**Background**

Surveyors, mountain-hut suppliers and network builders need to carry tools and materials to sites without a road. A helicopter is too costly for loads of a few tens of kilograms. We want a battery-powered multirotor cargo drone that a crew of two brings in a van, sets up beside the track and flies repeatedly.

**Goals**

- Carry 40 kg, hung from one point under the centre.
- Hover for 20 minutes (0.33 h) with that load.
- Land under control with the load after any one rotor stops.
- Take off inside a clear circle of 3.5 m.
- Stand over a crate 450 mm wide and 400 mm high while it is hooked on.
- Fold with hand keys only. With propellers off, it must fit a load space 1.2 m wide and 1.0 m high.
- Let one person change the batteries without tools, no single battery unit over 5 kg.
- Weigh no more than 50 kg without batteries, so that two people can lift it.

**Constraints**

- Volume: 60 a year.
- Cost: at most EUR 30,000 each for parts and labour.
- Weather: it flies in rain, but is never hosed or immersed.
- Cargo interface: a sling with an eye of 10 mm rope.
- Safety: one control on the aircraft must disable all rotors before anybody works near them.
- Standards: the batteries need UN 38.3 transport approval.
- Shop and suppliers: we are a small aircraft builder with machining, sheet-metal, welding, printing, electronics and assembly benches. Outside firms supply castings, forgings, mouldings, extrusions, composites, rubber, springs and surface treatment.

# The design

### What 40 kg does to the aircraft

I start from 62 kg without cargo, 102 kg in the air and 15.5 kW in hover. That budget assumes a carbon airframe. The aircraft as designed, mostly in aluminium, comes to about 70 kg with its cables (an estimate, to be weighed). Carbon would take off only about 2.7 kg of the excess. So I size for 110 kg:

- Loaded hover: 110 × 9.81 / 4 = 270 N an arm.
- Full thrust: 490 N an arm, 1,960 N in all, 1.8 times the weight.
- Hard landing at 2 g: 2 × 110 × 9.81 / 4 = 540 N a leg, with half as much sideways.

### Eight rotors inside 3.5 m

| Choice | Option | At the brief's limits | Result |
|---|---|---|---|
| Rotors | Four single | One stops, and its corner has no lift | Out |
| | Eight in a flat ring, 1,016 mm propellers | Discs that just touch need 3.67 m | Out |
| | Four coaxial pairs | 3.02 m over the tips; costs about 15% of thrust | Chosen |
| Fold | Hinge at the hub's corner, 270 mm out | Motor hangs 791 mm below a pivot 720 mm up | Out |
| | Hinge 478 mm out | Motor hangs 583 mm below it | Chosen |
| Battery | One block | 25 kg of packs | Out |
| | Ten cassettes | About 3 kg each | Chosen |
| Booms, legs, plates | Carbon laminate | Saves about 2.7 kg, 40 s of hover | Out on cost |
| | Aluminium | Sawn, cut and drilled | Chosen |

Raising the aircraft for a hub hinge takes 71 mm just to touch the floor. With 30 mm of clearance it would stand 1,003 mm high, over the van's limit.

### Torque with one rotor stopped

| Case | Needed per motor | Available |
|---|---|---|
| Loaded hover | 7.1 N m | 8.7 N m rated |
| One rotor out | 7.1 × 8/6 = 9.5 N m | 13 N m peak |

In the second case the opposite arm also runs on one rotor, to keep roll, pitch and yaw in balance, so six rotors carry the weight. That exceeds the continuous rating, so the pilot lands at once. The propellers sit directly on bought outrunners, without gearing. Each motor has two 6002 bearings and its own 180 A controller.

### A fold that thrust closes

The pivot lies 30 mm under the boom's axis. Thrust then presses the upper part of the joint shut; a pivot on top would let thrust open it.

Full thrust gives 490 × 0.522 = 256 N m. Over the 63 mm from pivot to draw screws that is 4.1 kN. The 10 mm pin sees 4,100 / (2 × 78.5) = 26 MPa in shear.

Two M6 draw screws remove the play. At 7 N m each pulls about 7 / (0.2 × 0.006) = 5.8 kN. A sprung hook holds the arm while they are undone. A 5 mm safety pin locks the arm when it is down.

The power leads pass 24 mm above the pivot, so a 90° fold draws out 24 × π/2 = 38 mm. The loom is gripped on both sides of the joint, and its braided sleeve slides in a guide between. A coil of slack in the outer boom feeds the movement, and a shock cord draws it back.

### Booms and their roots

The boom is a 70 × 52 mm octagon with a 1.2 mm wall and a section modulus of about 4,000 mm³. At the outer clamp's face, full thrust gives 490 × 0.74 = 363 N m, or 90 MPa against a yield of about 170. The wall is too thin for threads, so 5 mm nut strips are bonded inside.

Two clamps hold each root between hub plates whose mid-planes are 61 mm apart. The moment of 379 N m becomes 6.2 kN in each plate. Four 5 mm dowels share it: 1.6 kN each, 79 MPa.

A brace joins the front and rear joints on each side. Its ends sit in rubber bushes, because a rigid brace would raise the arms' sway into the hover speeds.

### Cargo below, batteries around it

Four legs splay by 10° to two skids. The worst landing bends a leg with about 170 N m, 110 MPa against 240. The cargo hangs on an 18 mm pin whose 12 mm waist keeps the rope central.

Six cassettes hang side by side under the hub, and two more outside the legs on each side. Each slides in from the rear, clicks behind a catch and is drawn tight by a thumb screw. Any cassette fits any bay.

Ten 22.8 V, 23 Ah packs make five series pairs: 45.6 V and 5.2 kWh. Hover takes 17.3 kW, which is 380 A, or 76 A a pair. Each pack has a 200 A fuse and a 250 A plug. With one pair lost, full thrust would put 930 / 4 = 233 A through each remaining fuse, which is over its rating. So the autopilot, which reads the current sensor, must cap the total at 4 × 200 = 800 A; the model doesn't have this cap yet. The cap leaves thrust of about 1.6 times the weight, or 1.4 times at 130 kg. Two copper stars distribute the current through one 125 A fuse per controller.

### Materials and processes at 60 a year

| Pieces | Material | Process and what it asks |
|---|---|---|
| Booms | 6063-T6 | One extruded section, sawn and drilled; constant wall |
| Legs | 6061-T6 | Octagonal section, sawn and drilled |
| Cross tubes | 6063-T6 | Square tube, sawn and drilled |
| Hub and rack plates | 6061-T6, 3 mm | Laser-cut; pocketed to 1 mm on hidden faces |
| Hinge halves, latches | 7075-T6 | Milled and reamed |
| Clamps, blocks, motor mounts | 6061-T6 | Milled, anodised |
| Skids, brace tubes | Carbon fibre | Stock round tube, bought cut to length |
| Cassette cases | PC-ABS V0 | Extruded, 250 m a year |
| Cassette guides, loom grips | PA12 | Sintered; no mould to pay for |
| Canopy | ASA | Vacuum-formed; needs draft and round edges |
| Hub walls, caps | Phenolic laminate | Laser-cut flat |

Motors, controllers, propellers, packs, autopilot, receivers and fuses are bought.

### Rain, and a button that stops everything

The canopy presses a sponge seal on the deck's edge. Pack leads leave through a tight rubber sheet, and the floor and legs have drains. The arming button shorts all eight throttle lines when pressed in, so no contact has to conduct in flight. Pulling the pack plugs isolates the aircraft.

### Building and servicing it

Plates and clamps are bolted up dry and reamed together, then taken apart. The distributor goes on the floor plate, the roots are bonded in, and the deck closes the hub. Rack and undercarriage follow, then arms, braces, avionics, canopy, cassettes and propellers.

With canopy, tray and hatch cover off, a straight driver reaches every power lug. A root boom is glued to its clamps and changed with them.

### Check against the brief

| Target | Verdict |
|---|---|
| 40 kg | Met: thrust under the current cap is 1.6 times loaded weight, or 1.4 times with ten 5 kg cassettes, at 130 kg |
| 20 minutes | **Missed**: 5.2 / 17.3 = 0.30 h, 18 minutes, with no reserve. The packs must grow beyond 17.3 × 0.33 = 5.7 kWh; each cassette has 2 kg to spare, but the size that also lifts its own weight, leaves a reserve, clears the folded arms and keeps hover within the motors' rated 8.7 N m has to be worked out |
| One rotor out | Met on torque, 9.5 of 13 N m, or 9.5 × 130 / 110 = 11.2 N m with the heaviest packs; both exceed the 8.7 N m rating, so how long the windings stand the heat, against the time to descend, has to be worked out; control to be tested |
| 3.5 m circle | Met: 3.02 m |
| Crate 450 × 400 mm | Met: 530 mm between legs, 448 mm under the gussets |
| Folded 1.2 × 1.0 m | Met: 0.95 m wide, 0.90 m high |
| Fold with hand keys | Met: a 5 mm key for the draw screws and a 3 mm key for the propellers; pin and hook by hand |
| Batteries: no tools, 5 kg | Met: about 3 kg; the larger packs must keep to the limit too |
| 50 kg without batteries | Met by estimate: about 40 kg; to be weighed |
| 10 mm rope eye | Met: it lies in the 14 mm waist; two M6 screws release the pin to thread a closed eye on |
| Rain | To be tested |
| One stop control | Met by the circuit; to be tested. **Missed** by its place: the button lies between the rear discs, 2 × (707 − 508) = 398 mm apart, so it needs a linkage that presses it from outside them, which is still to be designed |
| UN 38.3 | To be confirmed with the pack supplier |
| EUR 30,000 | Not costed; aluminium, stock carbon tube and low-tooling processes serve it, but parts and labour must be priced before release |

Weak spots:

- The arms' twist is estimated at about 80 Hz, inside the blades' passing rate of 68 to 86 Hz. The first aircraft needs a tap test and a strain gauge at the lead holes. Before that, a changed boom section or motor height has to be worked out that moves the twist clear of this band, whose top the larger packs can raise to 86 × √(130 / 110) = 93 Hz, and keeps the sway below the hover speeds. The model below doesn't have this yet, nor the larger packs, the arm dampers, the current cap and the stop button's linkage, and all five hold up its release.
- The fold's end stop has no buffer, so the arm must be lowered by hand. Each arm needs a damper that slows it if it slips, before its motors strike someone; its force and room have to be worked out.

design.py (build123d, millimetres) builds the pieces and their assembly, and ends with product, the parts list, where each made piece names the folder of its shop programs. Part 1 of 4:

FILE: design.py
"""Heavy-lift coaxial octocopter: four folding booms, eight rotors, ten battery cassettes."""

from collections import defaultdict
from functools import cache
from math import cos, hypot, pi, radians, sin, sqrt, tan
from typing import NamedTuple

from build123d import *

# Skids and brace tubes are stock carbon tube; the glue line and the anodising keep them from the metal of their fittings.

# ---- Layout
BOOM_Z = 750  # boom axes over the floor
ROTOR_R = 1000  # centre to rotor axis
FOLD_R = 478  # centre to folding joint
ARMS = {"rear right": 45, "rear left": 135, "front left": 225, "front right": 315}
PROP_ANGLES = {"front": (41, 42), "rear": (47, 46)}  # upper and lower propeller, from the x axis
PLATE_T, PANEL_T = 3, 2
BOND, GLUE_PORT = 0.2, 2  # the glue line takes up a section's scatter; rings that slide far go on dry and are filled through a port
LEAD_IN = 0.6
POCKET, POCKET_RIB, POCKET_R, POCKET_FLOOR, POCKET_RIM = 30, 3, 4.5, 1, 10  # in the hidden faces of hub and rack plates
POCKET_LEAST, LAND, SCREW_LAND = 40, 2, 14  # the smallest pocket's core, mm2; full thickness round what seats on a plate
PITCH = {3: 0.5, 4: 0.7, 5: 0.8, 6: 1.0, 10: 1.25}  # M10 is the fine thread
CLEAR = {3: 3.4, 4: 4.5, 5: 5.5, 6: 6.6}

# ---- Booms
BOOM_W, BOOM_H, BOOM_CUT, BOOM_CORNER = 70, 52, 12, 5.5
BOOM_WALL = 1.2  # so thin that the arms sway at 19 to 27 Hz, under the rotors' 34 to 43 Hz in hover
ROOT_START, BOOM_END = 192, 1032
NUT_STRIP_T, NUT_STRIP_FACE, NUT_STRIP_W, NUT_STRIP_END = 5, 24, 29, 5  # bonded inside the booms, they take the threads
ROW_Z = 9  # screw rows on the side flats
CAP_SCREW_Z, GROMMET_R = 8, 780
DOUBLER_REACH = 20  # the inner nut strip of each controller runs on so far past the grommet, and carries the boom's twist round its hole
BOOM_GROMMET, DECK_GROMMET = (18, 14, 23, 21), (12, 8, 16, 16)  # hole, bore, outer and inner flange
ROOT_DOWEL_R, ROOT_DOWEL_D, ROOT_DOWEL_L = 226, 4, 8  # sets each root boom's reach

# ---- Folding joint; x from the joint face, z from the boom axis
SLEEVE_L, SLEEVE_WALL, SOCKET_L = 50, 4, 35
SLEEVE_SCREWS = (20, 40)
PIVOT_Z, PIVOT_D, KNUCKLE_R, RELIEF = -30, 10, 10, 13.5
RELIEF_TOP, KEEL_BLEND, WINDOW_RIM = -11, 5.5, 7
TONGUE_W, FORK_W = 26, 48
BUSH_OD, BUSH_L, BUSH_FLANGE, BUSH_T = 12, 9, 18, 1
FOLD_ANGLE, PARK_SLANT = 90, 14
EAR_L, EAR_W, EAR_TOP, EAR_GAP = 20, 19.6, 42, 8.4
LATCH_X, LATCH_Z, LATCH_T, LATCH_ANGLE = 14, 37, 8, 14
HOOK_BACK, HOOK_ANGLE, HOOK_PLAY = 10, 3, 0.15
DRAW_Y, DRAW_Z, DRAW_LUG_L, DRAW_BORE, DRAW_ROOM = 30, 33, 10, 6.6, 7  # draw screws; the thread backs into the room
DRAW_L, DRAW_WAIST = 18, 4.6
DRAW_INSERT_D, DRAW_INSERT_L, DRAW_INSERT_SUNK = 10, 10, 0.25  # key-locking insert, M6 in M10 x 1.25
DRAW_TURNS = 48  # takes a screw right out; after eight it hangs captive in its lug and the arm is free
DOWEL_D, DOWEL_L, DOWEL_PLAY = 5, 20, 0.04  # bonded, so that the thin ears carry no hoop stress
SAFETY_OFF, SAFETY_D, SAFETY_L, SAFETY_RING, SAFETY_PULL = 9, 5, 55, 22, 57  # beside and under the pivot
SPRING_X, SPRING_OD, SPRING_WIRE, SPRING_COILS, SPRING_FREE = 29, 5.5, 0.6, 7, 17
SPRING_SEAT_D, SPRING_SEAT, TAIL_Z = 6, 1.5, 3
PIN_HEAD_D, PIN_HEAD_H, PIN_END, CLIP_GROOVE, CLIP_T = 14, 2.5, 3, 9.6, 1

# ---- The arm's loom; x from the joint face, z from the boom axis
BUNDLE_Z, BRAID_D, BRAID_X = -6, 16, (-30, 90)  # the sleeve round its six leads; the fold draws 38 mm of it out of the arm
GRIP_L, GRIP_X, GRIP_PLAY, GRIP_SQUEEZE, GRIP_MOUTH, GRIP_SCREW_Y = 13, 8, 0.3, 1.6, 2.5, 13
GRIP_INSERT_D, GRIP_INSERT_L, LEAD_GUIDE_D = 4, 6, 17.5
COIL_L, COIL_R, COIL_TURNS, OUTER_GRIP_X = 156, 18, 2, 260  # the slack, wound round a shock cord between the sleeve and the outer grip

# ---- Braces
BRACE_D, BRACE_WALL, BRACE_STANDOFF = 28, 1, 58
LUG_FOOT_L, LUG_FOOT_H, LUG_FOOT_T, LUG_T, LUG_R = 32, 28, 5, 6, 10
BRACE_BUSH_D, BRACE_BUSH_SLEEVE, BRACE_EYE = 14, 8, 6.1  # rubber bushes: a rigid brace would lift the arms' opposed sway into the hover speeds
FORK_D, FORK_NOSE, FORK_DEPTH, FORK_FLAT, BRACE_NECK, BRACE_SPIGOT = 18, 8, 13, 14, 26, 20
COUPLER_D, COUPLER_L, COUPLER_STOP = 33, 50, 2
FORK_PLAY, BRACE_FLOAT = 0.3, 1.5  # each tube floats in the coupler until the glue cures

# ---- Rotor drives
SADDLE_L, SADDLE_TOP, SADDLE_SCREW_X, SADDLE_GAP = 64, 32, 18, 0.5
MOTOR_Z, MOTOR_D, MOTOR_H, MOTOR_PCD = 50, 122, 60, 40  # base face from the boom axis; height to the propeller seat
SPACER_D, SPACER_RIM, SPACER_VENT = 86, 2, 9
SPACER_SPOKE, SPACER_BOSS = 3, 11
SHAFT_D, BEARING_OD, BEARING_W, BEARING_Z = 15, 32, 9, (4, 35)  # two 6002 bearings
SLOTS, POLES, STACK_Z, STACK_H, STATOR_R, YOKE_R = 36, 42, 18, 25, 54.5, (34, 40)
RING_Z, RING_H, LEAD_R, LEAD_PITCH = 15, 30, 51, 8
PROP_HUB_H, PROP_PILOT, PROP_PCD, WASHER_D, WASHER_T, WASHER_CHAMFER = 12, 10, 23, 36, 4, 1
# radius, chord, leading edge, blade angle, thickness, height of the leading edge
BLADE = [(24, 40, 20, 0, 10, 6), (62, 42, 21, 6, 9, 9), (105, 62, 24, 17, 8, 13), (165, 94, 30, 21, 7, 17), (230, 91, 30, 15, 6, 13),
         (300, 78, 27, 11, 5, 10), (390, 60, 22, 9, 4, 7), (450, 48, 18, 8, 3, 6), (494, 38, 14, 7, 3, 5)]
WINGLET = [(503, 30, 8, 7, 4, 0), (508, 10, -10, 7, 5, -13)]
ESC_R, ESC_L, ESC_H, ESC_T, ESC_EAR, ESC_SCREW_X, ESC_LEAD_Y = 881, 122, 52, 34, 3, 68, 19
ESC_PLUGS, ESC_PLUG_L = {"Supply plug": (-1, (26, 14)), "Phase plug": (1, (28, 12))}, 14  # end of the controller, size

# ---- Hub
HUB_HALF, HUB_CORNER_R, HUB_GAP = 217, 264, 58
CLAMP_R, CLAMP_L, CLAMP_W, CLAMP_BOLT_Y = (202, 250), 20, 92, 41
CLAMP_DOWEL_Y, CLAMP_DOWEL_D, CLAMP_DOWEL_L, CLAMP_DOWEL_FIT = 33, 5, 10, 0.02  # tight in the clamp, sliding in the plate; they carry the arm's moment
CLAMP_HOLE = 5.3  # ISO 273 fine, for M5
POST_FLATS, POST_ALONG, POST_OUT = 10, 70, 200
WALL_OUT, WALL_L, TAB_X, TAB_W, WALL_PLAY = 213, 291, 105, 20, 0.3
HATCH, HATCH_CORNER, HATCH_LAP, HATCH_BAY, BAY_CORNER = 170, 30, 6, (108, 146), 12  # the bay lies over the pack leads' lugs
GROMMET_AT, PANEL_GROMMET_AT, DRAIN_AT, DRAIN_D = (102, 34), (88, 158), (204, 120), 4
HATCH_RING, DECK_SPINE, FLOOR_SPINE = 60, 96, 32  # left solid: the deck is in compression round its hatch, and the distributor stands on the floor's middle
HOLE_PLUG = (30, 35, 1.5, 10)  # over the outer hangers' screws: hole, head, its height, depth
OUTLET_D, GLAND_SIZE, GLAND_D, BUTTON_X, BUTTON_HOLE = 14, (118, 50), 7, 92, 16.2
TRIM_T = 2  # grommets' flanges
SEAL_T, SEAL_SQUEEZE, SEAL_LIP, CANOPY_SKIRT = 4, 1.2, (1.5, 1), 4  # the canopy's rim hangs past the deck's edge and presses a seal there
CANOPY_WALL, CANOPY_BLEND, CANOPY_DRAFT, CANOPY_H, CROWN_R = 2, 12, 3, 120, 800
# a point and the outward normal of each facet: flank, front, nose, brow, corner, shoulder
FACETS = [((215, 0, 40), (76, 0, 65)), ((0, 215, 46), (0, 66, 75)), ((0, 170, 86), (0, 40, 92)), ((160, 214, 46), (11, 46, 88)),
          ((188, 188, 46), (56, 56, 61)), ((165, 0, 93), (42, 0, 91))]
SCOOP_AT, SCOOP_WAY, SCOOP_DEPTH, SCOOP_R, SCOOP_SWEEP = (104, -152, 85), (100, -5, -15), 9, 70, 170
BRACKET_T, BRACKET_BEND, BRACKET_W, BRACKET_FOOT, BRACKET_H, BRACKET_SCREW_Z = 3, 5, 14, 27, 22, 15

# ---- Power and control
STAR_T, STAR_ARM_W, STAR_EDGE, PADDLE_W, TONGUE_BAR_W, TRUNK_W, SHEET_LAP = 5, 16, 7, 24, 18, 24, 3
POST_H = {"Return post": 16, "Bus post": 25, "Fuse post": 30}  # standoff insulators
INSULATOR_FLATS, INSULATOR_THREAD, INSULATOR_ROOM, BUS_POST_R, TRUNK_POST_Y, RETURN_POST_X = 13, 6, 19, 34, 80, 58
FUSE_R, FUSE_PITCH, FUSE_BLADE, FUSE_BODY = 46, 42, (56, 12.7, 0.8), (17.7, 26)  # BS 88-4 fuse link, size LET
ARM_LUG_Y, PACK_LUG_Y, PACK_LUG_PITCH = {"plus": 22, "minus": 6}, {"plus": 104, "minus": 134}, 20
SEMS_D, SEMS_FLAT, SEMS_SPRING = 11, 1, 1.2  # the terminal screws' captive washers; the conical one is DIN 6908
MAIN_D, POWER_D, PHASE_D, FEED_D = 8, 6, 5, 2  # 6, 8, 10 and 18 AWG in silicone
SIGNAL_D, CORD_D = 2, 3  # two and six cores of 28 AWG
LEAD_CLAMP_Y, LEAD_CLAMP_T, LEAD_CLAMP_H, LEAD_SPACER_H, LEAD_SCREW_X, LEAD_SQUEEZE = 198, 12, 17, 22, 54, 0.8
LEAD_FUSE_SIZE, LEAD_FUSE_AT = (36, 14, 16), (120, -80)
SENSOR_Y, SENSOR_FEET = 174, 58
DAMPER_X, DAMPER_Y, DAMPER_H, DAMPER_D, DAMPER_FLATS, DAMPER_END = 70, 102, 17, 10, 13, 3
TRAY_SIZE, TRAY_ARM_W = (70, 110), 20
PILOT_SIZE, PILOT_SCREWS = (44, 95, 17), (34, 70)
MAST_X, RADIO_X, RADIO_Y, RADIO_SCREW_X = 155, 42, 168, 30
BOARD_Y, BOARD_SIZE, BOARD_T, BOARD_SCREWS, BOARD_LIFT = -150, (130, 70), 1.6, (120, 60), 6
BOARD_ROWS, SUPPLY_X, SIGNAL_Y, THROTTLE_X, ROTOR_PORT_Y, ROTOR_PORT_PITCH = {-1: 24, 1: 4}, 51, -11, {"upper": -26, "lower": 26}, -29.5, 10
ROTOR_PORTS = ["rear right", "front right", "front left", "rear left"]

# ---- Rack and undercarriage
LEG_Y = 125
BLOCK, FOOT_T, RING = 46, 11, 36
RACK_HALF, RACK_BOTTOM, RACK_TOP, RACK_SHOULDER = 366, 633, 706, (296, 676)
RACK_POCKETS, RACK_POCKET_H, RACK_RIM = (3, 2), 48, 4  # between the hangers, and from there to the tube block
GUSSET = [(218, 506), (380, 506), (401, 494), (401, 448), (268, 448), (255, 456), (218, 456)]
TUBE, TUBE_WALL, TUBE_CORNER = 30, 1, 4.5
UPPER_TUBE_Z, UPPER_TUBE_L, LOWER_TUBE_Z, LOWER_TUBE_L = 680, 460, 481, 496
TUBE_BLOCK_L, TUBE_SCREWS, UPPER_BLOCK_X, LOWER_BLOCK_X = 22, (14, 38), 219, 231
HANGER_X, HANGER_SCREW_Y = (-122, 0, 122), 11
LEG_W, LEG_WALL, LEG_CORNER, SPLAY = 40, 1.2, 4.2, 10
LEG_BLOCK_L, LEG_SCREWS = 24, (36, 13)
LEG_BLOCKS, COLLARS = (634, 459), (406, 292)  # up the leg from the skid's axis
COLLAR_L, COLLAR_WALL, COLLAR_EAR, COLLAR_SLIT, COLLAR_SCREW_X = 8, 2.5, (30, 14), 3.2, 26
SKID_X, SKID_D, SKID_WALL, SKID_L, FOOT_D, FOOT_L, FOOT_BORE = 361, 35, 1.5, 880, 40, 22, 34.2
SKID_RING_D, SKID_RING_BORE, SKID_RING_L = 48, 34, 40  # it stands on these, beside the tees
TEE_D, TEE_L, TEE_FLOOR, TEE_TOP, TEE_BOLT_Z = 39, 84, 21, 46, 35
TEE_DRAIN_Z = 26  # rain that enters a leg's open top leaves here; cleared while the glue is wet
CARGO_RAIL_X, CARGO_RAIL_D, CARGO_RAIL_WALL, CARGO_CLAMP_L, CARGO_RING, CARGO_SOCKET = 82, 16, 1.5, 20, 40, 16
CHEEK_X, CHEEK_T, CHEEK_H = 33, 8, 20
SLING_PIN_D, SLING_WAIST_D, SLING_WAIST_L = 18, 12, 14  # the waist keeps the sling in the middle

# ---- Battery cassettes; heights from the top face of the case
CASE_W, CASE_H, CASE_CORNER = 65, 94, 3
CASE_WALL, CASE_FLOOR, CASE_WEB = 1, 1.2, 1.5  # floor and roof carry the pack
CASE_SCREWS, CASE_BOSS, CASE_PILOT = (55, 84), 2.9, 2.3
CASE_PITCH, CASE_TOP, SIDE_CASE_X, LOW_CASE = 74, 625, 333, (367, 439)
LIP_X, LIP_OUT, LIP_Z, LIP_T, SLIDE_PLAY = 12, 18, 4, 2, 0.4
RAIL_WALL, RAIL_SCREW_X, RAIL_SCREW_Z, RAIL_BOSS = 1.4, 12.5, 22, 3.8
RAIL_PORT_L, RAIL_RIB, RAIL_BLEND = 18, 2, 2  # between its ends the screw ports are cut down to two ribs
GUIDE_L, GUIDE_WALL, GUIDE_FLANGE, GUIDE_HOLE, GUIDE_GAP = 58, 2, 4, 4.2, 0.8
FLARE, FLARE_L, RAMP_L = 4, 20, 15
CATCH_W, CATCH_T, CATCH_HOOK, CATCH_PLAY, CATCH_ANGLE, CATCH_TAB = 18, 4, 2, 0.3, 30, 20
STOP_EAR, LOCK_Y, LOCK_SHANK, LOCK_BOSS, INSERT_D, INSERT_L = (24, 27), 17.5, 8, 10, 5, 8
PACK_SIZE, PAD_T, PAD_SQUEEZE, BUFFER_T, BUFFER_STEM = (52, 71, 334), 8, 2, 12, 26
STRIP_SIZE, FILLER_T, SIDE_PAD_T = (30, 300), 11, 6  # foam round the pack, which leaves it room to swell
VENT_SIZE, VENT_Y, BALANCE_Y, BALANCE_HOLE, BALANCE_DEPTH = (30, 4), -88, -45, 16.2, 12
SOCKET_SIZE, SOCKET_Y, SOCKET_DEPTH, SOCKET_FLANGE, SOCKET_SCREW_X, PLUG_L, POLE_X = (42, 20), -71, 14, 3, 26, 24, 10.5
NOSE_L, NOSE_RIM, NOSE_GRIP = 11, 2, 0.06
PACK_FUSE_SIZE, PACK_FUSE_Y, PACK_FUSE_POLE_X = (50, 22, 22), -20, 13

# ---- Sizes that follow
SLEEVE_TOP, SLEEVE_SIDE = BOOM_H / 2 + SLEEVE_WALL, BOOM_W / 2 + SLEEVE_WALL
WEB = SLEEVE_L - SOCKET_L
BORE_SIDE = BOOM_W / 2 - BOOM_WALL
CAP_SCREW_Y = BORE_SIDE - NUT_STRIP_T / 2
GRIP_H = BOOM_H / 2 - WINDOW_RIM - BUNDLE_Z  # from the loom's axis to the back of a grip
OUTER_GRIP_Z = GRIP_H + BOOM_WALL - BOOM_H / 2
CANOPY_OUT = SEAL_T - SEAL_SQUEEZE + CANOPY_WALL  # from the deck's edge to the canopy's skin
CANOPY_HALF = HUB_HALF + CANOPY_OUT
SKID_Z = SKID_RING_D / 2
FLOOR_Z, DECK_Z = BOOM_Z - HUB_GAP / 2, BOOM_Z + HUB_GAP / 2 + PLATE_T  # upper faces of the hub plates
RACK_Y = LEG_Y + BLOCK / 2  # inner faces of the rack plates
SPRING_L = LATCH_Z + TAIL_Z - SLEEVE_TOP + 2 * SPRING_SEAT
SPACER_H = MOTOR_Z - SADDLE_TOP
BRACE_R = FOLD_R - sum(SLEEVE_SCREWS) / 2
BRACE_X, BRACE_Y = (BRACE_R + BRACE_STANDOFF) / sqrt(2), (BRACE_R - BRACE_STANDOFF) / sqrt(2)
BRACE_TUBE_L = round(BRACE_Y - BRACE_NECK - COUPLER_STOP / 2 - BRACE_FLOAT, 1)
LEG_L = LEG_BLOCKS[0] + LEG_BLOCK_L / 2 - TEE_FLOOR
CARGO_RAIL_L = 2 * (LEG_Y - CARGO_RING / 2) - 0.4
CASE_L = 2 * (RACK_Y + PLATE_T + GUIDE_L)
BUFFER_L = CASE_L - PACK_SIZE[2] - PAD_T + PAD_SQUEEZE
CASES = [((k - 2.5) * CASE_PITCH, CASE_TOP) for k in range(6)] + [(s * x, z) for s in (-1, 1) for x, z in ((SIDE_CASE_X, CASE_TOP), LOW_CASE)]

X, Y, Z = Vector(1, 0, 0), Vector(0, 1, 0), Vector(0, 0, 1)
BOTH = (-1, 1)
LOW, HIGH = (Align.CENTER, Align.CENTER, Align.MIN), (Align.CENTER, Align.CENTER, Align.MAX)
UPWARD = (Align.CENTER, Align.MIN)
UPRIGHT = Rot(90, 0, 0)  # stands a flat piece up, its top face to the front


# ================================================================ Holes and sections
class Bore(NamedTuple):
    """A hole from its mouth inward. kind: drilled, reamed, tapped (through), blind (tapped) or seat (blind and reamed)."""
    at: tuple
    into: Vector
    d: float
    depth: float
    kind: str = "drilled"

    @property
    def drilled_depth(self):
        return self.depth + 2 * PITCH[self.d] if self.kind == "blind" else self.depth

    def seat(self, stack=0):
        """Where a screw's head bears, with stack of other pieces under it."""
        return Plane(Vector(self.at) - self.into * stack, z_dir=-self.into).location


def drill(bores):
    for bore in bores:
        with Locations(bore.seat()):
            Cylinder(bore.d / 2, bore.depth, align=HIGH, mode=Mode.SUBTRACT)
            if bore.kind == "blind":
                Cylinder((bore.d - PITCH[bore.d]) / 2, bore.drilled_depth, align=HIGH, mode=Mode.SUBTRACT)


def corners(width, height, centre=(0, 0)):
    return [(centre[0] + i * width / 2, centre[1] + j * height / 2) for i in BOTH for j in BOTH]


def mirrored(points):
    return [(s * x, y) for x, y in points for s in BOTH]


def turned(point, angle):
    return tuple(Vector(point).rotate(Axis.Z, angle))[:2]


def on_circle(pcd):
    return [turned((pcd / 2, 0), 45 + 90 * k) for k in range(4)]


def side_bores(stations, y, d, depth, kind="drilled", rows=(-ROW_Z, ROW_Z)):
    """Rows of holes in both side flats of a piece that lies along the boom."""
    return [Bore((x, s * y, z), -s * Y, d, depth, kind) for s in BOTH for x in stations for z in rows]


def octagon(width, height, cut, radius):
    x, y = width / 2, height / 2
    with BuildSketch() as section:
        Polygon((x, cut - y), (x, y - cut), (x - cut, y), (cut - x, y), (-x, y - cut), (-x, cut - y), (cut - x, -y), (x - cut, -y), align=None)
        fillet(section.vertices(), radius)
    return section.sketch


def boom_section(grow=0.0, radius=None):
    return octagon(BOOM_W + 2 * grow, BOOM_H + 2 * grow, BOOM_CUT + grow * (2 - sqrt(2)), radius or BOOM_CORNER + grow)


def boom_seat():
    """Bears on the boom's top and slanted faces, and clears its sides."""
    return octagon(BOOM_W + 2 * BOND, BOOM_H, BOOM_CUT + BOND, BOOM_CORNER)


def leg_section(grow=0.0):
    width = LEG_W + 2 * grow
    return octagon(width, width, width * (1 - sqrt(0.5)), LEG_CORNER + grow)


def tube_section(grow=0.0):
    with BuildSketch() as section:
        RectangleRounded(TUBE + 2 * grow, TUBE + 2 * grow, TUBE_CORNER + grow)
    return section.sketch


def near(sketch, points):
    """The corners of a sketch that lie at these points."""
    return [v for v in sketch.vertices() if any(hypot(v.X - x, v.Y - y) < 0.01 for x, y in points)]


def lead_in(part, axis, end=-1):
    """Chamfers the mouth of the socket in the end face along axis."""
    face = part.faces().filter_by(axis).sort_by(axis)[end]
    chamfer(face.inner_wires().sort_by(SortBy.LENGTH)[-1].edges(), LEAD_IN)


def pocket_grid(field, seats, bosses):
    """Square pockets between ribs. field bounds the centres of their corners; seats (place, width, height) and bosses (points, diameter) stay solid."""
    pitch, core = POCKET + POCKET_RIB, POCKET - 2 * POCKET_R
    count = 2 * (HUB_HALF // pitch) + 1
    with BuildSketch() as cores:
        with GridLocations(pitch, pitch, count, count):
            Rectangle(core, core)
        add(field, mode=Mode.INTERSECT)
        for place, width, height in seats:
            with Locations(place):
                RectangleRounded(width + 2 * (LAND + POCKET_R), height + 2 * (LAND + POCKET_R), LAND + POCKET_R, mode=Mode.SUBTRACT)
        for points, d in bosses:
            with Locations(*points):
                Circle(d / 2 + POCKET_R, mode=Mode.SUBTRACT)
    with BuildSketch() as pockets:
        add([Face(face.outer_wire().offset_2d(POCKET_R)) for face in cores.faces() if face.area > POCKET_LEAST])
    return pockets.sketch


def turned_part(profile):
    """A solid of revolution about z from (radius, z) corners."""
    with BuildPart() as part:
        with BuildSketch(Plane.XZ):
            Polygon(*profile, align=None)
        revolve(axis=Axis.Z)
    return part.part


def round_tube(d, wall, length):
    with BuildPart() as tube:
        with BuildSketch():
            Circle(d / 2)
            Circle(d / 2 - wall, mode=Mode.SUBTRACT)
        extrude(amount=length / 2, both=True)
    return tube.part


# ================================================================ Booms
ROOT_BOOM_L, OUTER_BOOM_L = FOLD_R - WEB - ROOT_START, BOOM_END - FOLD_R - WEB
ESC_STATIONS = (ESC_R - ESC_SCREW_X, ESC_R + ESC_SCREW_X)
SADDLE_STATIONS = (ROTOR_R - SADDLE_SCREW_X, ROTOR_R + SADDLE_SCREW_X)
ROOT_BOOM_BORES = (side_bores([FOLD_R - x - ROOT_START for x in SLEEVE_SCREWS], BOOM_W / 2, CLEAR[4], BOOM_WALL)
                   + [Bore((ROOT_DOWEL_R - ROOT_START, 0, -BOOM_H / 2), Z, ROOT_DOWEL_D + 0.2, BOOM_WALL)])
OUTER_GRIP_BORES = [Bore((OUTER_GRIP_X - WEB, s * GRIP_SCREW_Y, -BOOM_H / 2), Z, CLEAR[3], BOOM_WALL) for s in BOTH]
OUTER_BOOM_BORES = (side_bores([x - WEB for x in SLEEVE_SCREWS] + [r - FOLD_R - WEB for r in ESC_STATIONS + SADDLE_STATIONS], BOOM_W / 2, CLEAR[4], BOOM_WALL)
                    + side_bores([GROMMET_R - FOLD_R - WEB], BOOM_W / 2, BOOM_GROMMET[0], BOOM_WALL, rows=[0]) + OUTER_GRIP_BORES)


def nut_strip_bores(stations, first=NUT_STRIP_END):
    return [Bore((s * ROW_Z, 0, first + x - stations[0]), Y, 4, NUT_STRIP_T, "tapped") for x in stations for s in BOTH]


SADDLE_STRIP_L = BOOM_END - SADDLE_STATIONS[0] + NUT_STRIP_END
CAP_BORES = [Bore((s * CAP_SCREW_Z, NUT_STRIP_T / 2, SADDLE_STRIP_L), -Z, 3, 7.5, "blind") for s in BOTH]
GROMMET_STRIP_SCREW = DOUBLER_REACH + ESC_STATIONS[0] - GROMMET_R
GROMMET_STRIP_BORES = nut_strip_bores([0], GROMMET_STRIP_SCREW) + [Bore((0, 0, DOUBLER_REACH), Y, BOOM_GROMMET[0], NUT_STRIP_T)]
NUT_STRIPS = {"Sleeve strip": (SLEEVE_SCREWS[1] - SLEEVE_SCREWS[0] + 2 * NUT_STRIP_END, nut_strip_bores(SLEEVE_SCREWS)),  # length, holes
              "Grommet strip": (GROMMET_STRIP_SCREW + NUT_STRIP_END, GROMMET_STRIP_BORES),
              "Controller strip": (2 * NUT_STRIP_END, nut_strip_bores([0])),
              "Saddle strip": (SADDLE_STRIP_L, nut_strip_bores(SADDLE_STATIONS) + CAP_BORES)}


def boom_profile():
    with BuildSketch() as profile:
        add(boom_section())
        add(boom_section(-BOOM_WALL), mode=Mode.SUBTRACT)
    return profile.sketch


def nut_strip_profile():
    """Lies on a side flat of the boom's bore, and is bevelled to its slanted faces."""
    with BuildSketch() as profile:
        Rectangle(NUT_STRIP_W, NUT_STRIP_T, align=UPWARD)
        chamfer(profile.vertices().group_by(Axis.Y)[0], (NUT_STRIP_W - NUT_STRIP_FACE) / 2)
    return profile.sketch


def drilled_length(profile, length, bores, plane=Plane.YZ):
    with BuildPart() as bar:
        extrude(plane * profile, amount=length, dir=plane.z_dir)
        drill(bores)
    return bar.part


def make_root_boom():
    return drilled_length(boom_profile(), ROOT_BOOM_L, ROOT_BOOM_BORES)


def make_outer_boom():
    return drilled_length(boom_profile(), OUTER_BOOM_L, OUTER_BOOM_BORES)


def make_nut_strip(name):
    return drilled_length(nut_strip_profile(), *NUT_STRIPS[name], Plane.XY)


def make_boom_cap():
    with BuildPart() as cap:
        with BuildSketch():
            add(boom_section(1))
            with Locations(*corners(2 * CAP_SCREW_Y, 2 * CAP_SCREW_Z)):
                Circle(CLEAR[3] / 2, mode=Mode.SUBTRACT)
        extrude(amount=PANEL_T)
    return cap.part


# ================================================================ Folding joint
# The pivot lies under the boom, and two captive screws on top draw the end faces together. Without them the arm hangs on its hook.
# To fold: take the propellers off or set them PARK_SLANT aslant, undo the screws, draw the safety pin, lift the arm off the hook,
# press the tab, lower the arm by hand, and put the pin back: it now passes through the tongue and locks the fold.
FORK_GAP = TONGUE_W + 2 * BUSH_T + 0.2
FORK = (-1, FORK_W + 10, [(s * (FORK_W + FORK_GAP) / 4, (FORK_W - FORK_GAP) / 2) for s in BOTH])  # way, keel's width, knuckles
TONGUE = (1, TONGUE_W, [(0, TONGUE_W)])
KEEL_Z = PIVOT_Z - RELIEF
SLEEVE_CUT = BOOM_CUT + SLEEVE_WALL * (2 - sqrt(2))
ROOT_SLEEVE_SCREWS = side_bores([-x for x in SLEEVE_SCREWS], SLEEVE_SIDE, CLEAR[4], SLEEVE_WALL)
ARM_SLEEVE_SCREWS = side_bores(SLEEVE_SCREWS, SLEEVE_SIDE, CLEAR[4], SLEEVE_WALL)
DRAW_INSERT_BORES = [Bore((0, s * DRAW_Y, DRAW_Z), -X, DRAW_INSERT_D, DRAW_LUG_L, "tapped") for s in BOTH]
DRAW_ROOMS = [Bore((0, s * DRAW_Y, DRAW_Z), X, DRAW_BORE, DRAW_ROOM) for s in BOTH]
DRAW_KEEPERS = [Bore((DRAW_ROOM, s * DRAW_Y, DRAW_Z), X, 6, DRAW_LUG_L - DRAW_ROOM, "tapped") for s in BOTH]  # the screws' waists lie in these
GRIP_SCREWS, LEAD_GUIDE_SCREWS = ([Bore((x, s * GRIP_SCREW_Y, SLEEVE_TOP), -Z, CLEAR[3], SLEEVE_WALL + WINDOW_RIM) for s in BOTH] for x in (-GRIP_X, GRIP_X))
ROOT_HINGE_BORES = ROOT_SLEEVE_SCREWS + DRAW_INSERT_BORES + GRIP_SCREWS + [
    Bore((0, FORK_W / 2, PIVOT_Z), -Y, PIVOT_D, FORK_W, "reamed"),
    Bore((-LATCH_X, EAR_W / 2, LATCH_Z), -Y, DOWEL_D + DOWEL_PLAY, EAR_W, "reamed"),
    Bore((-SAFETY_OFF, FORK_W / 2, PIVOT_Z - SAFETY_OFF), -Y, SAFETY_D + 0.2, FORK_W)]
BUSH_BORE = Bore((0, TONGUE_W / 2, PIVOT_Z), -Y, BUSH_OD, TONGUE_W, "reamed")  # H7; the bushes are sold oversize
BUSH_MOUTHS, BUSH_SINK = [Bore((0, s * TONGUE_W / 2, PIVOT_Z), -s * Y, BUSH_OD - 0.5, BUSH_T) for s in BOTH], BUSH_OD + 2 * BUSH_T
ARM_HINGE_BORES = ARM_SLEEVE_SCREWS + DRAW_KEEPERS + LEAD_GUIDE_SCREWS + [
    BUSH_BORE,
    Bore((LATCH_X, EAR_W / 2, LATCH_Z), -Y, DOWEL_D + DOWEL_PLAY, EAR_W, "reamed"),
    Bore((SAFETY_OFF, TONGUE_W / 2, PIVOT_Z - SAFETY_OFF), -Y, SAFETY_D + 0.2, TONGUE_W)]


def keel_section(width):
    """The sleeve with the rib under it that carries the knuckles."""
    flat = SLEEVE_SIDE - SLEEVE_CUT
    with BuildSketch() as section:
        add(boom_section(SLEEVE_WALL, 4))
        with Locations((0, KEEL_Z)):
            Rectangle(width, -KEEL_Z, align=UPWARD)
        fillet(near(section, [(s * width / 2, -SLEEVE_TOP + max(width / 2 - flat, 0)) for s in BOTH]), KEEL_BLEND)
    return section.sketch


def flange_section():
    """The sleeve with a lug on each upper corner for a draw screw."""
    reach = SLEEVE_SIDE - DRAW_Y
    with BuildSketch() as section:
        add(boom_section(SLEEVE_WALL, 4))
        Rectangle(2 * SLEEVE_SIDE, DRAW_Z + reach, align=UPWARD)
        with Locations((0, SLEEVE_TOP)):
            Rectangle(2 * (DRAW_Y - reach), BOOM_H, align=UPWARD, mode=Mode.SUBTRACT)
        fillet(near(section, mirrored([(DRAW_Y - reach, SLEEVE_TOP)])), KEEL_BLEND)
        fillet(near(section, mirrored([(DRAW_Y - reach, DRAW_Z + reach)])), 3)
        fillet(near(section, mirrored([(SLEEVE_SIDE, DRAW_Z + reach)])), reach)
    return section.sketch


def hinge_half(way, keel_w, knuckles, bores):
    """A sleeve that reaches from the joint face toward way, with knuckles (y, width), and two ears and two lugs on top."""
    along = way * X
    with BuildPart() as half:
        extrude(Plane.YZ * boom_section(SLEEVE_WALL, 4), amount=SLEEVE_L, dir=along)
        extrude(Plane.YZ * keel_section(keel_w), amount=EAR_L, dir=along)
        extrude(Plane.YZ * flange_section(), amount=DRAW_LUG_L, dir=along)
        with Locations(*[(way * EAR_L / 2, s * (EAR_W + EAR_GAP) / 4, SLEEVE_TOP) for s in BOTH]):
            Box(EAR_L, (EAR_W - EAR_GAP) / 2, EAR_TOP - SLEEVE_TOP, align=LOW)
        extrude(Plane.YZ.offset(way * WEB) * boom_section(BOND), amount=SOCKET_L, dir=along, mode=Mode.SUBTRACT)
        lead_in(half, Axis.X, -1 if way > 0 else 0)
        extrude(Plane.YZ * boom_section(-WINDOW_RIM, BOOM_CORNER), amount=WEB, dir=along, mode=Mode.SUBTRACT)  # cable window
        with Locations((0, 0, RELIEF_TOP)):
            Box(2 * RELIEF, 3 * BOOM_W, BOOM_H, align=HIGH, mode=Mode.SUBTRACT)  # its floor stops the fold
        for y, width in knuckles:
            with Locations((way * RELIEF / 2, y, KEEL_Z)):
                Box(RELIEF, width, RELIEF + KNUCKLE_R, align=LOW)
            with Locations((0, y, PIVOT_Z)):
                Cylinder(KNUCKLE_R, width, rotation=(90, 0, 0))
        drill(bores)
    return half.part


def make_root_hinge():
    return hinge_half(*FORK, ROOT_HINGE_BORES)


def make_arm_hinge():
    with BuildPart() as half:
        add(hinge_half(*TONGUE, DRAW_ROOMS + ARM_HINGE_BORES))
        with Locations((SPRING_X, 0, SLEEVE_TOP)):
            Cylinder(SPRING_SEAT_D / 2, SPRING_SEAT, align=HIGH, mode=Mode.SUBTRACT)
        with Locations(*[mouth.seat() for mouth in BUSH_MOUTHS]):  # clears the bend of each bush's flange
            CounterSinkHole(BUSH_OD / 2, BUSH_SINK / 2, 2 * BUSH_T, counter_sink_angle=90)
    return half.part


LATCH_BORES = [Bore((0, 0, LATCH_T), -Z, DOWEL_D + 0.05, LATCH_T, "reamed")]


def make_latch():
    """A hook about its pivot: the toe rests on the sleeve when shut, the heel when open; the nose rides over the catch pin."""
    drop, throat = LATCH_Z - SLEEVE_TOP, 3
    hook = -2 * LATCH_X - DOWEL_D / 2 - HOOK_PLAY
    undercut = throat * tan(radians(HOOK_ANGLE))  # a pull draws the hook shut
    heel = [(x, (x * sin(radians(LATCH_ANGLE)) - drop) / cos(radians(LATCH_ANGLE))) for x in (4, 8)]
    hollows = [(9, TAIL_Z), (8, 9), (0, HOOK_BACK), (hook - undercut, throat), (-21, throat)]
    tips = [(21, TAIL_Z), (21, 8), (9, 20), (2, 20), (-36, HOOK_BACK), (-40, 5)]
    with BuildPart() as latch:
        with BuildSketch() as side:
            Polygon((-13, -drop), (-6, -drop), *heel, hollows[0], *tips[:2], hollows[1], *tips[2:4], hollows[2], *tips[4:],
                    (hook - 2, -throat), (hook + undercut, -throat), *hollows[3:], align=None)
            fillet(near(side, hollows), 2.2)
            fillet(near(side, tips), 1.5)
        extrude(amount=LATCH_T)
        drill(LATCH_BORES)
        with Locations((SPRING_X - LATCH_X, TAIL_Z, LATCH_T / 2)):
            Cylinder(SPRING_SEAT_D / 2, 2 * SPRING_SEAT, rotation=(90, 0, 0), mode=Mode.SUBTRACT)
    return latch.part


def make_latch_spring():
    with BuildPart() as spring:
        Cylinder(SPRING_OD / 2, SPRING_L, align=LOW)
        Hole(SPRING_OD / 2 - SPRING_WIRE)
    return spring.part


PIVOT_PIN_D, CLIP_Z = PIVOT_D - 0.02, FORK_W + 0.2  # ground to f7
PIVOT_PIN_L = CLIP_Z + CLIP_T + 0.1 + PIN_END


def make_pivot_pin():
    with BuildPart() as pin:
        Cylinder(PIN_HEAD_D / 2, PIN_HEAD_H, align=HIGH)
        Cylinder(PIVOT_PIN_D / 2, PIVOT_PIN_L, align=LOW)
        ends = pin.edges().filter_by(GeomType.CIRCLE).sort_by(Axis.Z)
        chamfer([ends[0], ends[-1]], LEAD_IN)
        with BuildSketch(Plane.XY.offset(CLIP_Z), Plane.XY):  # groove for a DIN 471 circlip, and its like as the wheel's run-out
            Circle(PIVOT_D)
            Circle(CLIP_GROOVE / 2, mode=Mode.SUBTRACT)
        extrude(amount=CLIP_T + 0.1, mode=Mode.SUBTRACT)
    return pin.part


# ================================================================ Grips and guide of the arm's loom; the origin lies on the loom's axis
# The loom is made up on the bench. One grip holds it in the root hinge and one in the outer boom; between them its sleeve slides in the guide,
# and a shock cord draws it back as the arm rises.
def window_block(bore, lift=0.0):
    """Fills a hinge's cable window and bears on its roof; the bore is rounded at both mouths."""
    with BuildPart() as block:
        with BuildSketch(Plane.YZ), Locations((0, GRIP_PLAY - BUNDLE_Z)):
            add(boom_section(-WINDOW_RIM - GRIP_PLAY, BOOM_CORNER))
        extrude(amount=GRIP_L / 2, both=True)
        with Locations((0, 0, lift)):
            Cylinder(bore / 2, GRIP_L, rotation=(0, 90, 0), mode=Mode.SUBTRACT)
        fillet([edge for face in block.faces().filter_by(Axis.X) for edge in face.inner_wires()[0].edges()], GRIP_MOUTH)
    return block.part


def grip_half(way, hole):
    """Its notch is shallower than half the loom, so that the pair squeezes it."""
    with BuildPart() as half:
        add(window_block(BRAID_D, -way * GRIP_SQUEEZE / 2))
        split(bisect_by=Plane.XY, keep=Keep.TOP if way > 0 else Keep.BOTTOM)
        drill([Bore((0, s * GRIP_SCREW_Y, 0), way * Z, hole, GRIP_H) for s in BOTH])
    return half.part


def make_grip_saddle():
    return grip_half(1, CLEAR[3])


def make_grip_jaw():
    return grip_half(-1, GRIP_INSERT_D)


def make_lead_guide():
    with BuildPart() as guide:
        add(window_block(LEAD_GUIDE_D))
        drill([Bore((0, s * GRIP_SCREW_Y, GRIP_H), -Z, GRIP_INSERT_D, GRIP_INSERT_L + 2) for s in BOTH])
    return guide.part


# ================================================================ Braces
LUG_REACH_Z = BRACE_STANDOFF - SLEEVE_SIDE
LUG_SCREWS = [Bore((x, y, LUG_FOOT_T), -Z, CLEAR[4], LUG_FOOT_T) for x, y in corners(SLEEVE_SCREWS[1] - SLEEVE_SCREWS[0], 2 * ROW_Z)]
LUG_EYE = Bore((0, LUG_T / 2, LUG_REACH_Z), -Y, BRACE_BUSH_D - 0.02, LUG_T, "reamed")
FORK_EYE = Bore((0, FORK_FLAT / 2, 0), -Y, BRACE_EYE, FORK_FLAT)
BRACE_END_PROFILE = [(0, -FORK_NOSE), (FORK_D / 2 - 2, -FORK_NOSE), (FORK_D / 2, 2 - FORK_NOSE), (FORK_D / 2, FORK_DEPTH + 2), (BRACE_D / 2, BRACE_NECK - 3),
                     (BRACE_D / 2, BRACE_NECK), (BRACE_D / 2 - BRACE_WALL - BOND, BRACE_NECK), (BRACE_D / 2 - BRACE_WALL - BOND, BRACE_NECK + BRACE_SPIGOT - LEAD_IN),
                     (BRACE_D / 2 - BRACE_WALL - BOND - LEAD_IN, BRACE_NECK + BRACE_SPIGOT), (0, BRACE_NECK + BRACE_SPIGOT)]
BRACE_END_HOLLOW = Bore((0, 0, BRACE_NECK + BRACE_SPIGOT), -Z, 20, BRACE_SPIGOT)


def make_brace_lug():
    with BuildPart() as lug:
        with BuildSketch():
            RectangleRounded(LUG_FOOT_L, LUG_FOOT_H, 3)
        extrude(amount=LUG_FOOT_T)
        with BuildSketch(Plane.XZ):
            with Locations((0, LUG_REACH_Z)):
                Circle(LUG_R)
            Rectangle(2 * LUG_R, LUG_REACH_Z, align=UPWARD)
        extrude(amount=LUG_T / 2, both=True)
        drill(LUG_SCREWS + [LUG_EYE])
    return lug.part


def make_brace_bush():
    """The bolt clamps the fork on its inner sleeve. Sleeves and rubber are drawn as one"""
    with BuildPart() as bush:
        Cylinder(BRACE_BUSH_D / 2, LUG_T)
        chamfer(bush.edges().filter_by(GeomType.CIRCLE), LEAD_IN / 2)
        Cylinder(BRACE_BUSH_SLEEVE / 2, LUG_T + FORK_PLAY)
        Hole(BRACE_EYE / 2)
    return bush.part


def make_brace_end():
    with BuildPart() as end:
        add(turned_part(BRACE_END_PROFILE))
        with Locations((0, 0, FORK_DEPTH)):
            Box(BRACE_D, LUG_T + FORK_PLAY, BRACE_NECK, align=HIGH, mode=Mode.SUBTRACT)
        with Locations(*[(0, s * (FORK_FLAT + BRACE_D) / 2, FORK_NOSE) for s in BOTH]):  # flats for bolt and nut
            Box(BRACE_D, BRACE_D, BRACE_NECK, align=HIGH, mode=Mode.SUBTRACT)
        drill([FORK_EYE, BRACE_END_HOLLOW])
        with Locations((0, 0, BRACE_NECK)):  # the drill's point
            Cone(0, BRACE_END_HOLLOW.d / 2, 0.3 * BRACE_END_HOLLOW.d, align=HIGH, mode=Mode.SUBTRACT)
    return end.part


def make_brace_tube():
    return round_tube(BRACE_D, BRACE_WALL, BRACE_TUBE_L)


def make_brace_coupler():
    with BuildPart() as coupler:
        Cylinder(COUPLER_D / 2, COUPLER_L)
        Hole(BRACE_D / 2 + BOND)
        chamfer(coupler.edges().filter_by(GeomType.CIRCLE), LEAD_IN)
        add(round_tube(COUPLER_D - 1, (COUPLER_D - 1 - BRACE_D) / 2 + BRACE_WALL, COUPLER_STOP))
    return coupler.part


# ================================================================ Motor mounts
SADDLE_SCREWS = side_bores((-SADDLE_SCREW_X, SADDLE_SCREW_X), SLEEVE_SIDE, CLEAR[4], SLEEVE_WALL, rows=[ROW_Z])
SADDLE_MOTOR_BORES = [Bore((x, y, BOOM_H / 2), Z, CLEAR[5], SADDLE_TOP - BOOM_H / 2) for x, y in on_circle(MOTOR_PCD)]
SADDLE_SINK = 11.6  # for ISO 10642 M5, just under flush
SPACER_BORES = [Bore((x, y, SPACER_H), -Z, CLEAR[5], SPACER_H) for x, y in on_circle(MOTOR_PCD)]

SPACER_VENTS = [Bore((*turned((SPACER_D / 2, 0), a), SPACER_H / 2), -X.rotate(Axis.Z, a), SPACER_VENT, 2 * SPACER_RIM) for k in range(4) for a in (90 * k - 22, 90 * k, 90 * k + 22)]
WASHER_BORES = [Bore((x, y, WASHER_T), -Z, CLEAR[4], WASHER_T) for x, y in on_circle(PROP_PCD)]


def make_motor_saddle():
    with BuildPart() as saddle:
        with BuildSketch(Plane.YZ):
            add(octagon(2 * SLEEVE_SIDE, 2 * SADDLE_TOP, 16, 4))
            add(boom_seat(), mode=Mode.SUBTRACT)
            with Locations((0, SADDLE_GAP)):
                Rectangle(2 * BOOM_W, BOOM_H, align=(Align.CENTER, Align.MAX), mode=Mode.SUBTRACT)
        extrude(amount=SADDLE_L / 2, both=True)
        drill(SADDLE_SCREWS)
        with Locations(*[bore.seat() for bore in SADDLE_MOTOR_BORES]):
            CounterSinkHole(CLEAR[5] / 2, SADDLE_SINK / 2, SADDLE_TOP, counter_sink_angle=90)
    return saddle.part


def make_motor_spacer():
    """A spoked ring that lifts the motor clear of the boom and lets air to its base."""
    with BuildSketch() as pockets:
        Circle(SPACER_D / 2 - SPACER_RIM)
        with Locations(*on_circle(MOTOR_PCD)):
            Circle(SPACER_BOSS / 2, mode=Mode.SUBTRACT)
        for angle in (45, 135):
            Rectangle(SPACER_D, SPACER_SPOKE, rotation=angle, mode=Mode.SUBTRACT)
        fillet(pockets.vertices(), 4.5)
    with BuildPart() as spacer:
        with BuildSketch():
            Circle(SPACER_D / 2)
            add(pockets.sketch, mode=Mode.SUBTRACT)
        extrude(amount=SPACER_H)
        drill(SPACER_BORES + SPACER_VENTS)
    return spacer.part


def make_propeller_washer():
    with BuildPart() as washer:
        Cylinder(WASHER_D / 2, WASHER_T, align=LOW)
        chamfer(washer.edges().sort_by(Axis.Z)[-1], WASHER_CHAMFER)
        Hole(PROP_PILOT / 2)
        drill(WASHER_BORES)
    return washer.part


# ================================================================ Motor, propeller and controller (bought)
MOTOR_BORES = [Bore((x, y, 0), Z, 5, 13, "tapped") for x, y in on_circle(MOTOR_PCD)]
PROP_BORES = [Bore((x, y, MOTOR_H), -Z, 4, 11, "tapped") for x, y in on_circle(PROP_PCD)]
MOTOR_LEADS = [(k * LEAD_PITCH, LEAD_R, -2) for k in (-1, 0, 1)]


def make_motor_base():
    rim, seat, (low, high) = MOTOR_D / 2 - 1, BEARING_OD / 2, BEARING_Z
    with BuildPart() as base:
        add(turned_part([(seat, 0), (50, 0), (rim, 6), (rim, RING_Z - 1), (rim - 2, RING_Z - 1), (rim - 2, 7), (49, 2.5), (25, 2.5), (25, 15), (19, 15),
                         (19, 28), (32, 28), (32, STACK_Z), (YOKE_R[0], STACK_Z), (YOKE_R[0], STACK_Z + STACK_H), (32, STACK_Z + STACK_H), (32, 31), (19, 31),
                         (19, high + BEARING_W), (seat, high + BEARING_W), (seat, high), (seat - 2, high), (seat - 2, low + BEARING_W), (seat, low + BEARING_W)]))
        with Locations((0, 0, 4)), PolarLocations(rim - 2, 12, start_angle=15):  # cooling slots
            Box(12, 19, 8, align=LOW, mode=Mode.SUBTRACT)
        with PolarLocations(36, 8):
            Cylinder(6, 6, mode=Mode.SUBTRACT)
        with Locations((0, LEAD_R, 2)):  # lead outlet
            Box(3 * LEAD_PITCH + 2, 9, 8)
        drill(MOTOR_BORES)
    return base.part


def make_motor_stator():
    with BuildPart() as stator:
        with BuildSketch(Plane.XY.offset(STACK_Z)):
            Circle(YOKE_R[1])
            with PolarLocations(YOKE_R[1] - 1, SLOTS):
                Rectangle(STATOR_R - YOKE_R[1] + 1, 3.6, align=(Align.MIN, Align.CENTER))
            Circle(YOKE_R[0], mode=Mode.SUBTRACT)
        extrude(amount=STACK_H)
    return stator.part


def make_motor_winding():
    with BuildPart() as coil:
        with BuildSketch(Plane.YZ):
            Rectangle(6.8, STACK_H + 6)
            Rectangle(3.6, STACK_H, mode=Mode.SUBTRACT)
        extrude(amount=12)
    with BuildPart() as winding:
        with Locations((0, 0, STACK_Z + STACK_H / 2)), PolarLocations(YOKE_R[1] + 1, SLOTS):
            add(coil.part)
        with Locations((0, 0, STACK_Z - 3)):  # the links from coil to coil
            add(round_tube(2 * YOKE_R[1] + 8, 2, 2))
    return winding.part


def make_motor_magnet_ring():
    with BuildPart() as ring:
        with Locations((0, 0, RING_Z + RING_H / 2)):
            add(round_tube(MOTOR_D, 2.5, RING_H))
        with Locations((0, 0, STACK_Z)), PolarLocations(STATOR_R + 0.6, POLES):
            Box(4, 6.6, STACK_H, align=(Align.MIN, Align.CENTER, Align.MIN))
    return ring.part


def make_motor_bell():
    """The vented bell with its shaft, and the retainer under the lower bearing."""
    rim, foot, shaft = MOTOR_D / 2, RING_Z + RING_H, SHAFT_D / 2
    with BuildPart() as bell:
        add(turned_part([(0, 1), (10, 1), (10, BEARING_Z[0]), (shaft, BEARING_Z[0]), (shaft, BEARING_Z[1] + BEARING_W), (10, BEARING_Z[1] + BEARING_W), (10, 47), (17, 47),
                         (17, 54), (52, 54), (rim - 2.5, 52), (rim - 2.5, foot), (rim, foot), (rim, 53), (53, 57), (18, 57), (18, MOTOR_H),
                         (PROP_PILOT / 2, MOTOR_H), (PROP_PILOT / 2, MOTOR_H + 6), (PROP_PILOT / 2 - 1, MOTOR_H + 7), (0, MOTOR_H + 7)]))
        with Locations((0, 0, foot + 2)), PolarLocations(rim - 2, 10):
            Box(10, 24, 4.5, align=LOW, mode=Mode.SUBTRACT)
        drill(PROP_BORES)
    return bell.part


def make_bearing_outer_ring():
    return round_tube(BEARING_OD, 5.5, BEARING_W)


def make_bearing_inner_ring():
    return round_tube(20.4, (20.4 - SHAFT_D) / 2, BEARING_W)


def blade_section(radius, chord, lead, angle, thick, height):
    """A cambered aerofoil across the blade; the leading edge looks along +y."""
    plane = Plane((radius, lead, height), x_dir=(0, -cos(radians(angle)), -sin(radians(angle))), z_dir=-X)
    camber = chord * min(angle, 10) / 300
    stations = [(1, 0.08), (0.7, 0.32), (0.35, 0.5), (0.1, 0.36)]
    upper, lower = ([(u * chord, 4 * camber * u * (1 - u) + s * t * thick) for u, t in stations] for s in (1, -1))
    with BuildSketch(plane) as section:
        with BuildLine():
            Spline(*upper, (0, 0), *lower[::-1])
            Line(lower[0], upper[0])
        make_face()
    return section.sketch


@cache
def make_propeller_ccw():
    with BuildPart() as blade:
        loft([blade_section(*row) for row in BLADE])
        loft([blade_section(*row) for row in BLADE[-1:] + WINGLET], ruled=True)
    with BuildPart() as propeller:
        with BuildSketch():
            RectangleRounded(72, 46, 14)
        extrude(amount=PROP_HUB_H)
        with PolarLocations(0, 2):
            add(blade.part)
        Hole(PROP_PILOT / 2 + 0.02)
        with Locations(*on_circle(PROP_PCD)):
            Hole(2.1)
    return propeller.part


def make_propeller_cw():
    with BuildPart() as propeller:
        add(mirror(make_propeller_ccw(), Plane.XZ, mode=Mode.PRIVATE))
    return propeller.part


def plug_nose(size, grip=0.0):
    """Keyed by one cut corner."""
    with BuildSketch() as nose:
        Rectangle(*[side - 2 * NOSE_RIM + grip for side in size])
        chamfer(nose.vertices().sort_by(Axis((0, 0, 0), (1, 1, 0)))[-1], 3)
    return nose.sketch


def make_plug(size, length):
    with BuildPart() as plug:
        with BuildSketch():
            RectangleRounded(*size, 3)
        extrude(amount=length)
        extrude(plug_nose(size, NOSE_GRIP), amount=NOSE_L, dir=-Z)
    return plug.part


def controller_socket(end):
    return Plane((end * ESC_L / 2, 0, ESC_LEAD_Y), x_dir=Y, z_dir=end * X)


def make_speed_controller():
    """Its back lies on z = 0; the ribbed end, +x, is toward the motor. Each end has a socket."""
    with BuildPart() as case:
        Box(ESC_L, ESC_H, ESC_T, align=LOW)
        fillet(case.edges().filter_by(Axis.Z), 4)
        chamfer(case.faces().sort_by(Axis.Z)[-1].edges(), 2)
        with Locations((11, 0, ESC_T)), GridLocations(13, 0, 6, 1):
            Box(4, ESC_H, 6, mode=Mode.SUBTRACT)
        with BuildSketch():
            RectangleRounded(2 * ESC_SCREW_X + 12, 2 * ROW_Z + 10, 3)
            with Locations(*corners(2 * ESC_SCREW_X, 2 * ROW_Z)):
                Circle(CLEAR[4] / 2, mode=Mode.SUBTRACT)
        extrude(amount=ESC_EAR)
        for end, size in ESC_PLUGS.values():
            extrude(controller_socket(end) * plug_nose(size), amount=NOSE_L + 1, dir=-end * X, mode=Mode.SUBTRACT)
    return case.part


# ================================================================ Hub
def fuse_holder_bores(size):
    return [Bore((s * (size[0] / 2 - 7), 0, 0), Z, 3, 7, "tapped") for s in BOTH]


CLAMP_BOLTS = [turned((r, s * CLAMP_BOLT_Y), a) for a in ARMS.values() for r in CLAMP_R for s in BOTH]
POSTS = [turned((POST_OUT, s * POST_ALONG), 90 * k) for k in range(4) for s in BOTH]
HANGER_SCREWS = [(x, s * LEG_Y + t * HANGER_SCREW_Y) for x in HANGER_X for s in BOTH for t in BOTH]
SENSOR_SCREWS = [(s * SENSOR_FEET, SENSOR_Y) for s in BOTH]
DAMPERS, MASTS = corners(2 * DAMPER_X, 2 * DAMPER_Y), [(s * MAST_X, 0) for s in BOTH]
BOARD_BORES = [Bore((x, y, PLATE_T), -Z, 3, PLATE_T, "tapped") for x, y in corners(*BOARD_SCREWS, (0, BOARD_Y))]
RADIO_BORES = [Bore((s * RADIO_X + t * RADIO_SCREW_X, RADIO_Y, PLATE_T), -Z, 3, PLATE_T, "tapped") for s in BOTH for t in BOTH]
CLAMP_BORES = ([Bore((s * CLAMP_BOLT_Y, HUB_GAP / 2, CLAMP_L / 2), -Y, CLAMP_HOLE, HUB_GAP / 2) for s in BOTH]
               + [Bore((s * CLAMP_DOWEL_Y, HUB_GAP / 2, CLAMP_L / 2), -Y, CLAMP_DOWEL_D - CLAMP_DOWEL_FIT, CLAMP_DOWEL_L - PLATE_T + 1, "seat") for s in BOTH])
HUB_BORES = ([Bore((x, y, PLATE_T), -Z, CLAMP_HOLE, PLATE_T) for x, y in CLAMP_BOLTS]
             + [Bore((*turned((r, s * CLAMP_DOWEL_Y), a), PLATE_T), -Z, CLAMP_DOWEL_D + CLAMP_DOWEL_FIT, PLATE_T, "reamed") for a in ARMS.values() for r in CLAMP_R for s in BOTH])
LEAD_SCREWS = [(s * LEAD_SCREW_X, LEAD_CLAMP_Y) for s in BOTH]
LEAD_FUSE_SCREWS = mirrored([(LEAD_FUSE_AT[0], LEAD_FUSE_AT[1] + bore.at[0]) for bore in fuse_holder_bores(LEAD_FUSE_SIZE)])
HATCH_SCREWS = corners(HATCH, HATCH) + mirrored([(HATCH_BAY[0] / 2, HATCH_BAY[1])])
HATCH_BORES = [Bore((x, y, PLATE_T), -Z, 3, PLATE_T, "tapped") for x, y in HATCH_SCREWS]
HOLE_PLUGS = corners(2 * HANGER_X[-1], 2 * LEG_Y)
DECK_GROMMETS = corners(2 * GROMMET_AT[0], 2 * GROMMET_AT[1]) + [PANEL_GROMMET_AT]
ROOT_DOWEL_BORES = [Bore((x, y, PLATE_T), -Z, ROOT_DOWEL_D - 0.02, PLATE_T, "reamed") for x, y in on_circle(2 * ROOT_DOWEL_R)]
ARM_LUG_R = FUSE_R + FUSE_PITCH
INSULATORS = {"Return post": mirrored([turned((FUSE_R, 0), -45), (RETURN_POST_X, PACK_LUG_Y["minus"])]),
              "Bus post": mirrored([(BUS_POST_R, 0)]) + [(0, -BUS_POST_R), (0, TRUNK_POST_Y)],
              "Fuse post": [turned((ARM_LUG_R, s * ARM_LUG_Y["plus"]), a) for a in ARMS.values() for s in BOTH]}
POST_BORES = [Bore((0, 0, 0), Z, 4, 12, "blind"), Bore((0, 0, HUB_GAP), -Z, 4, 12, "blind")]


def hub_edge(grow=0.0):
    with BuildSketch() as edge:
        Rectangle(2 * (HUB_HALF + grow), 2 * (HUB_HALF + grow))
        Rectangle(2 * (HUB_CORNER_R + grow), 2 * (HUB_CORNER_R + grow), rotation=45, mode=Mode.INTERSECT)
        fillet(edge.vertices(), CANOPY_BLEND - CANOPY_OUT + grow)
    return edge.sketch


def hub_outline():
    with BuildSketch() as outline:
        add(hub_edge())
        with Locations(*POSTS):
            Circle(CLEAR[4] / 2, mode=Mode.SUBTRACT)
        with PolarLocations(WALL_OUT - PANEL_T / 2, 4), GridLocations(0, 2 * TAB_X, 1, 2):
            Rectangle(PANEL_T + WALL_PLAY, TAB_W + WALL_PLAY, mode=Mode.SUBTRACT)
    return outline.sketch


CLAMP_SEATS = [(Rot(0, 0, a) * Pos(r, 0), CLAMP_L, CLAMP_W) for a in ARMS.values() for r in CLAMP_R]


def hub_field():
    with BuildSketch() as field:
        Rectangle(*[2 * (HUB_HALF - POCKET_RIM - POCKET_R)] * 2)
        Rectangle(*[2 * CLAMP_R[1]] * 2, rotation=45, mode=Mode.INTERSECT)
    return field.sketch


def floor_pockets():
    """In the underside, so that the floor drains. It stays solid from each outer hanger to its clamp, and between the middle hangers."""
    reach = CLAMP_R[0] - hypot(HANGER_X[-1] - TUBE_BLOCK_L / 2, LEG_Y - RING / 2)
    bridges = [(Rot(0, 0, a) * Pos(CLAMP_R[0] - reach / 2, 0), reach, CLAMP_W) for a in ARMS.values()]
    screws = POSTS + SENSOR_SCREWS + LEAD_SCREWS + on_circle(2 * ROOT_DOWEL_R) + corners(2 * DRAIN_AT[0], 2 * DRAIN_AT[1])
    return pocket_grid(hub_field(), CLAMP_SEATS + bridges + [(Pos(), FLOOR_SPINE, 2 * LEG_Y + RING)],
                       [(screws + [at for spots in INSULATORS.values() for at in spots], SCREW_LAND)])


def deck_pockets():
    """In the underside, outside a solid ring round the hatch and a spine from it to the front and rear walls."""
    ring = [(Pos(), HATCH + 2 * HATCH_RING, HATCH + 2 * HATCH_RING), (Pos(), DECK_SPINE, 2 * HUB_HALF)]
    screws = POSTS + DAMPERS + MASTS + LEAD_FUSE_SCREWS + LEAD_SCREWS + [bore.at[:2] for bore in BOARD_BORES + RADIO_BORES + HATCH_BORES]
    return pocket_grid(hub_field(), CLAMP_SEATS + ring, [(screws, SCREW_LAND), (HOLE_PLUGS, HOLE_PLUG[1] + 2 * LAND), (DECK_GROMMETS, DECK_GROMMET[3] + 2 * LAND)])
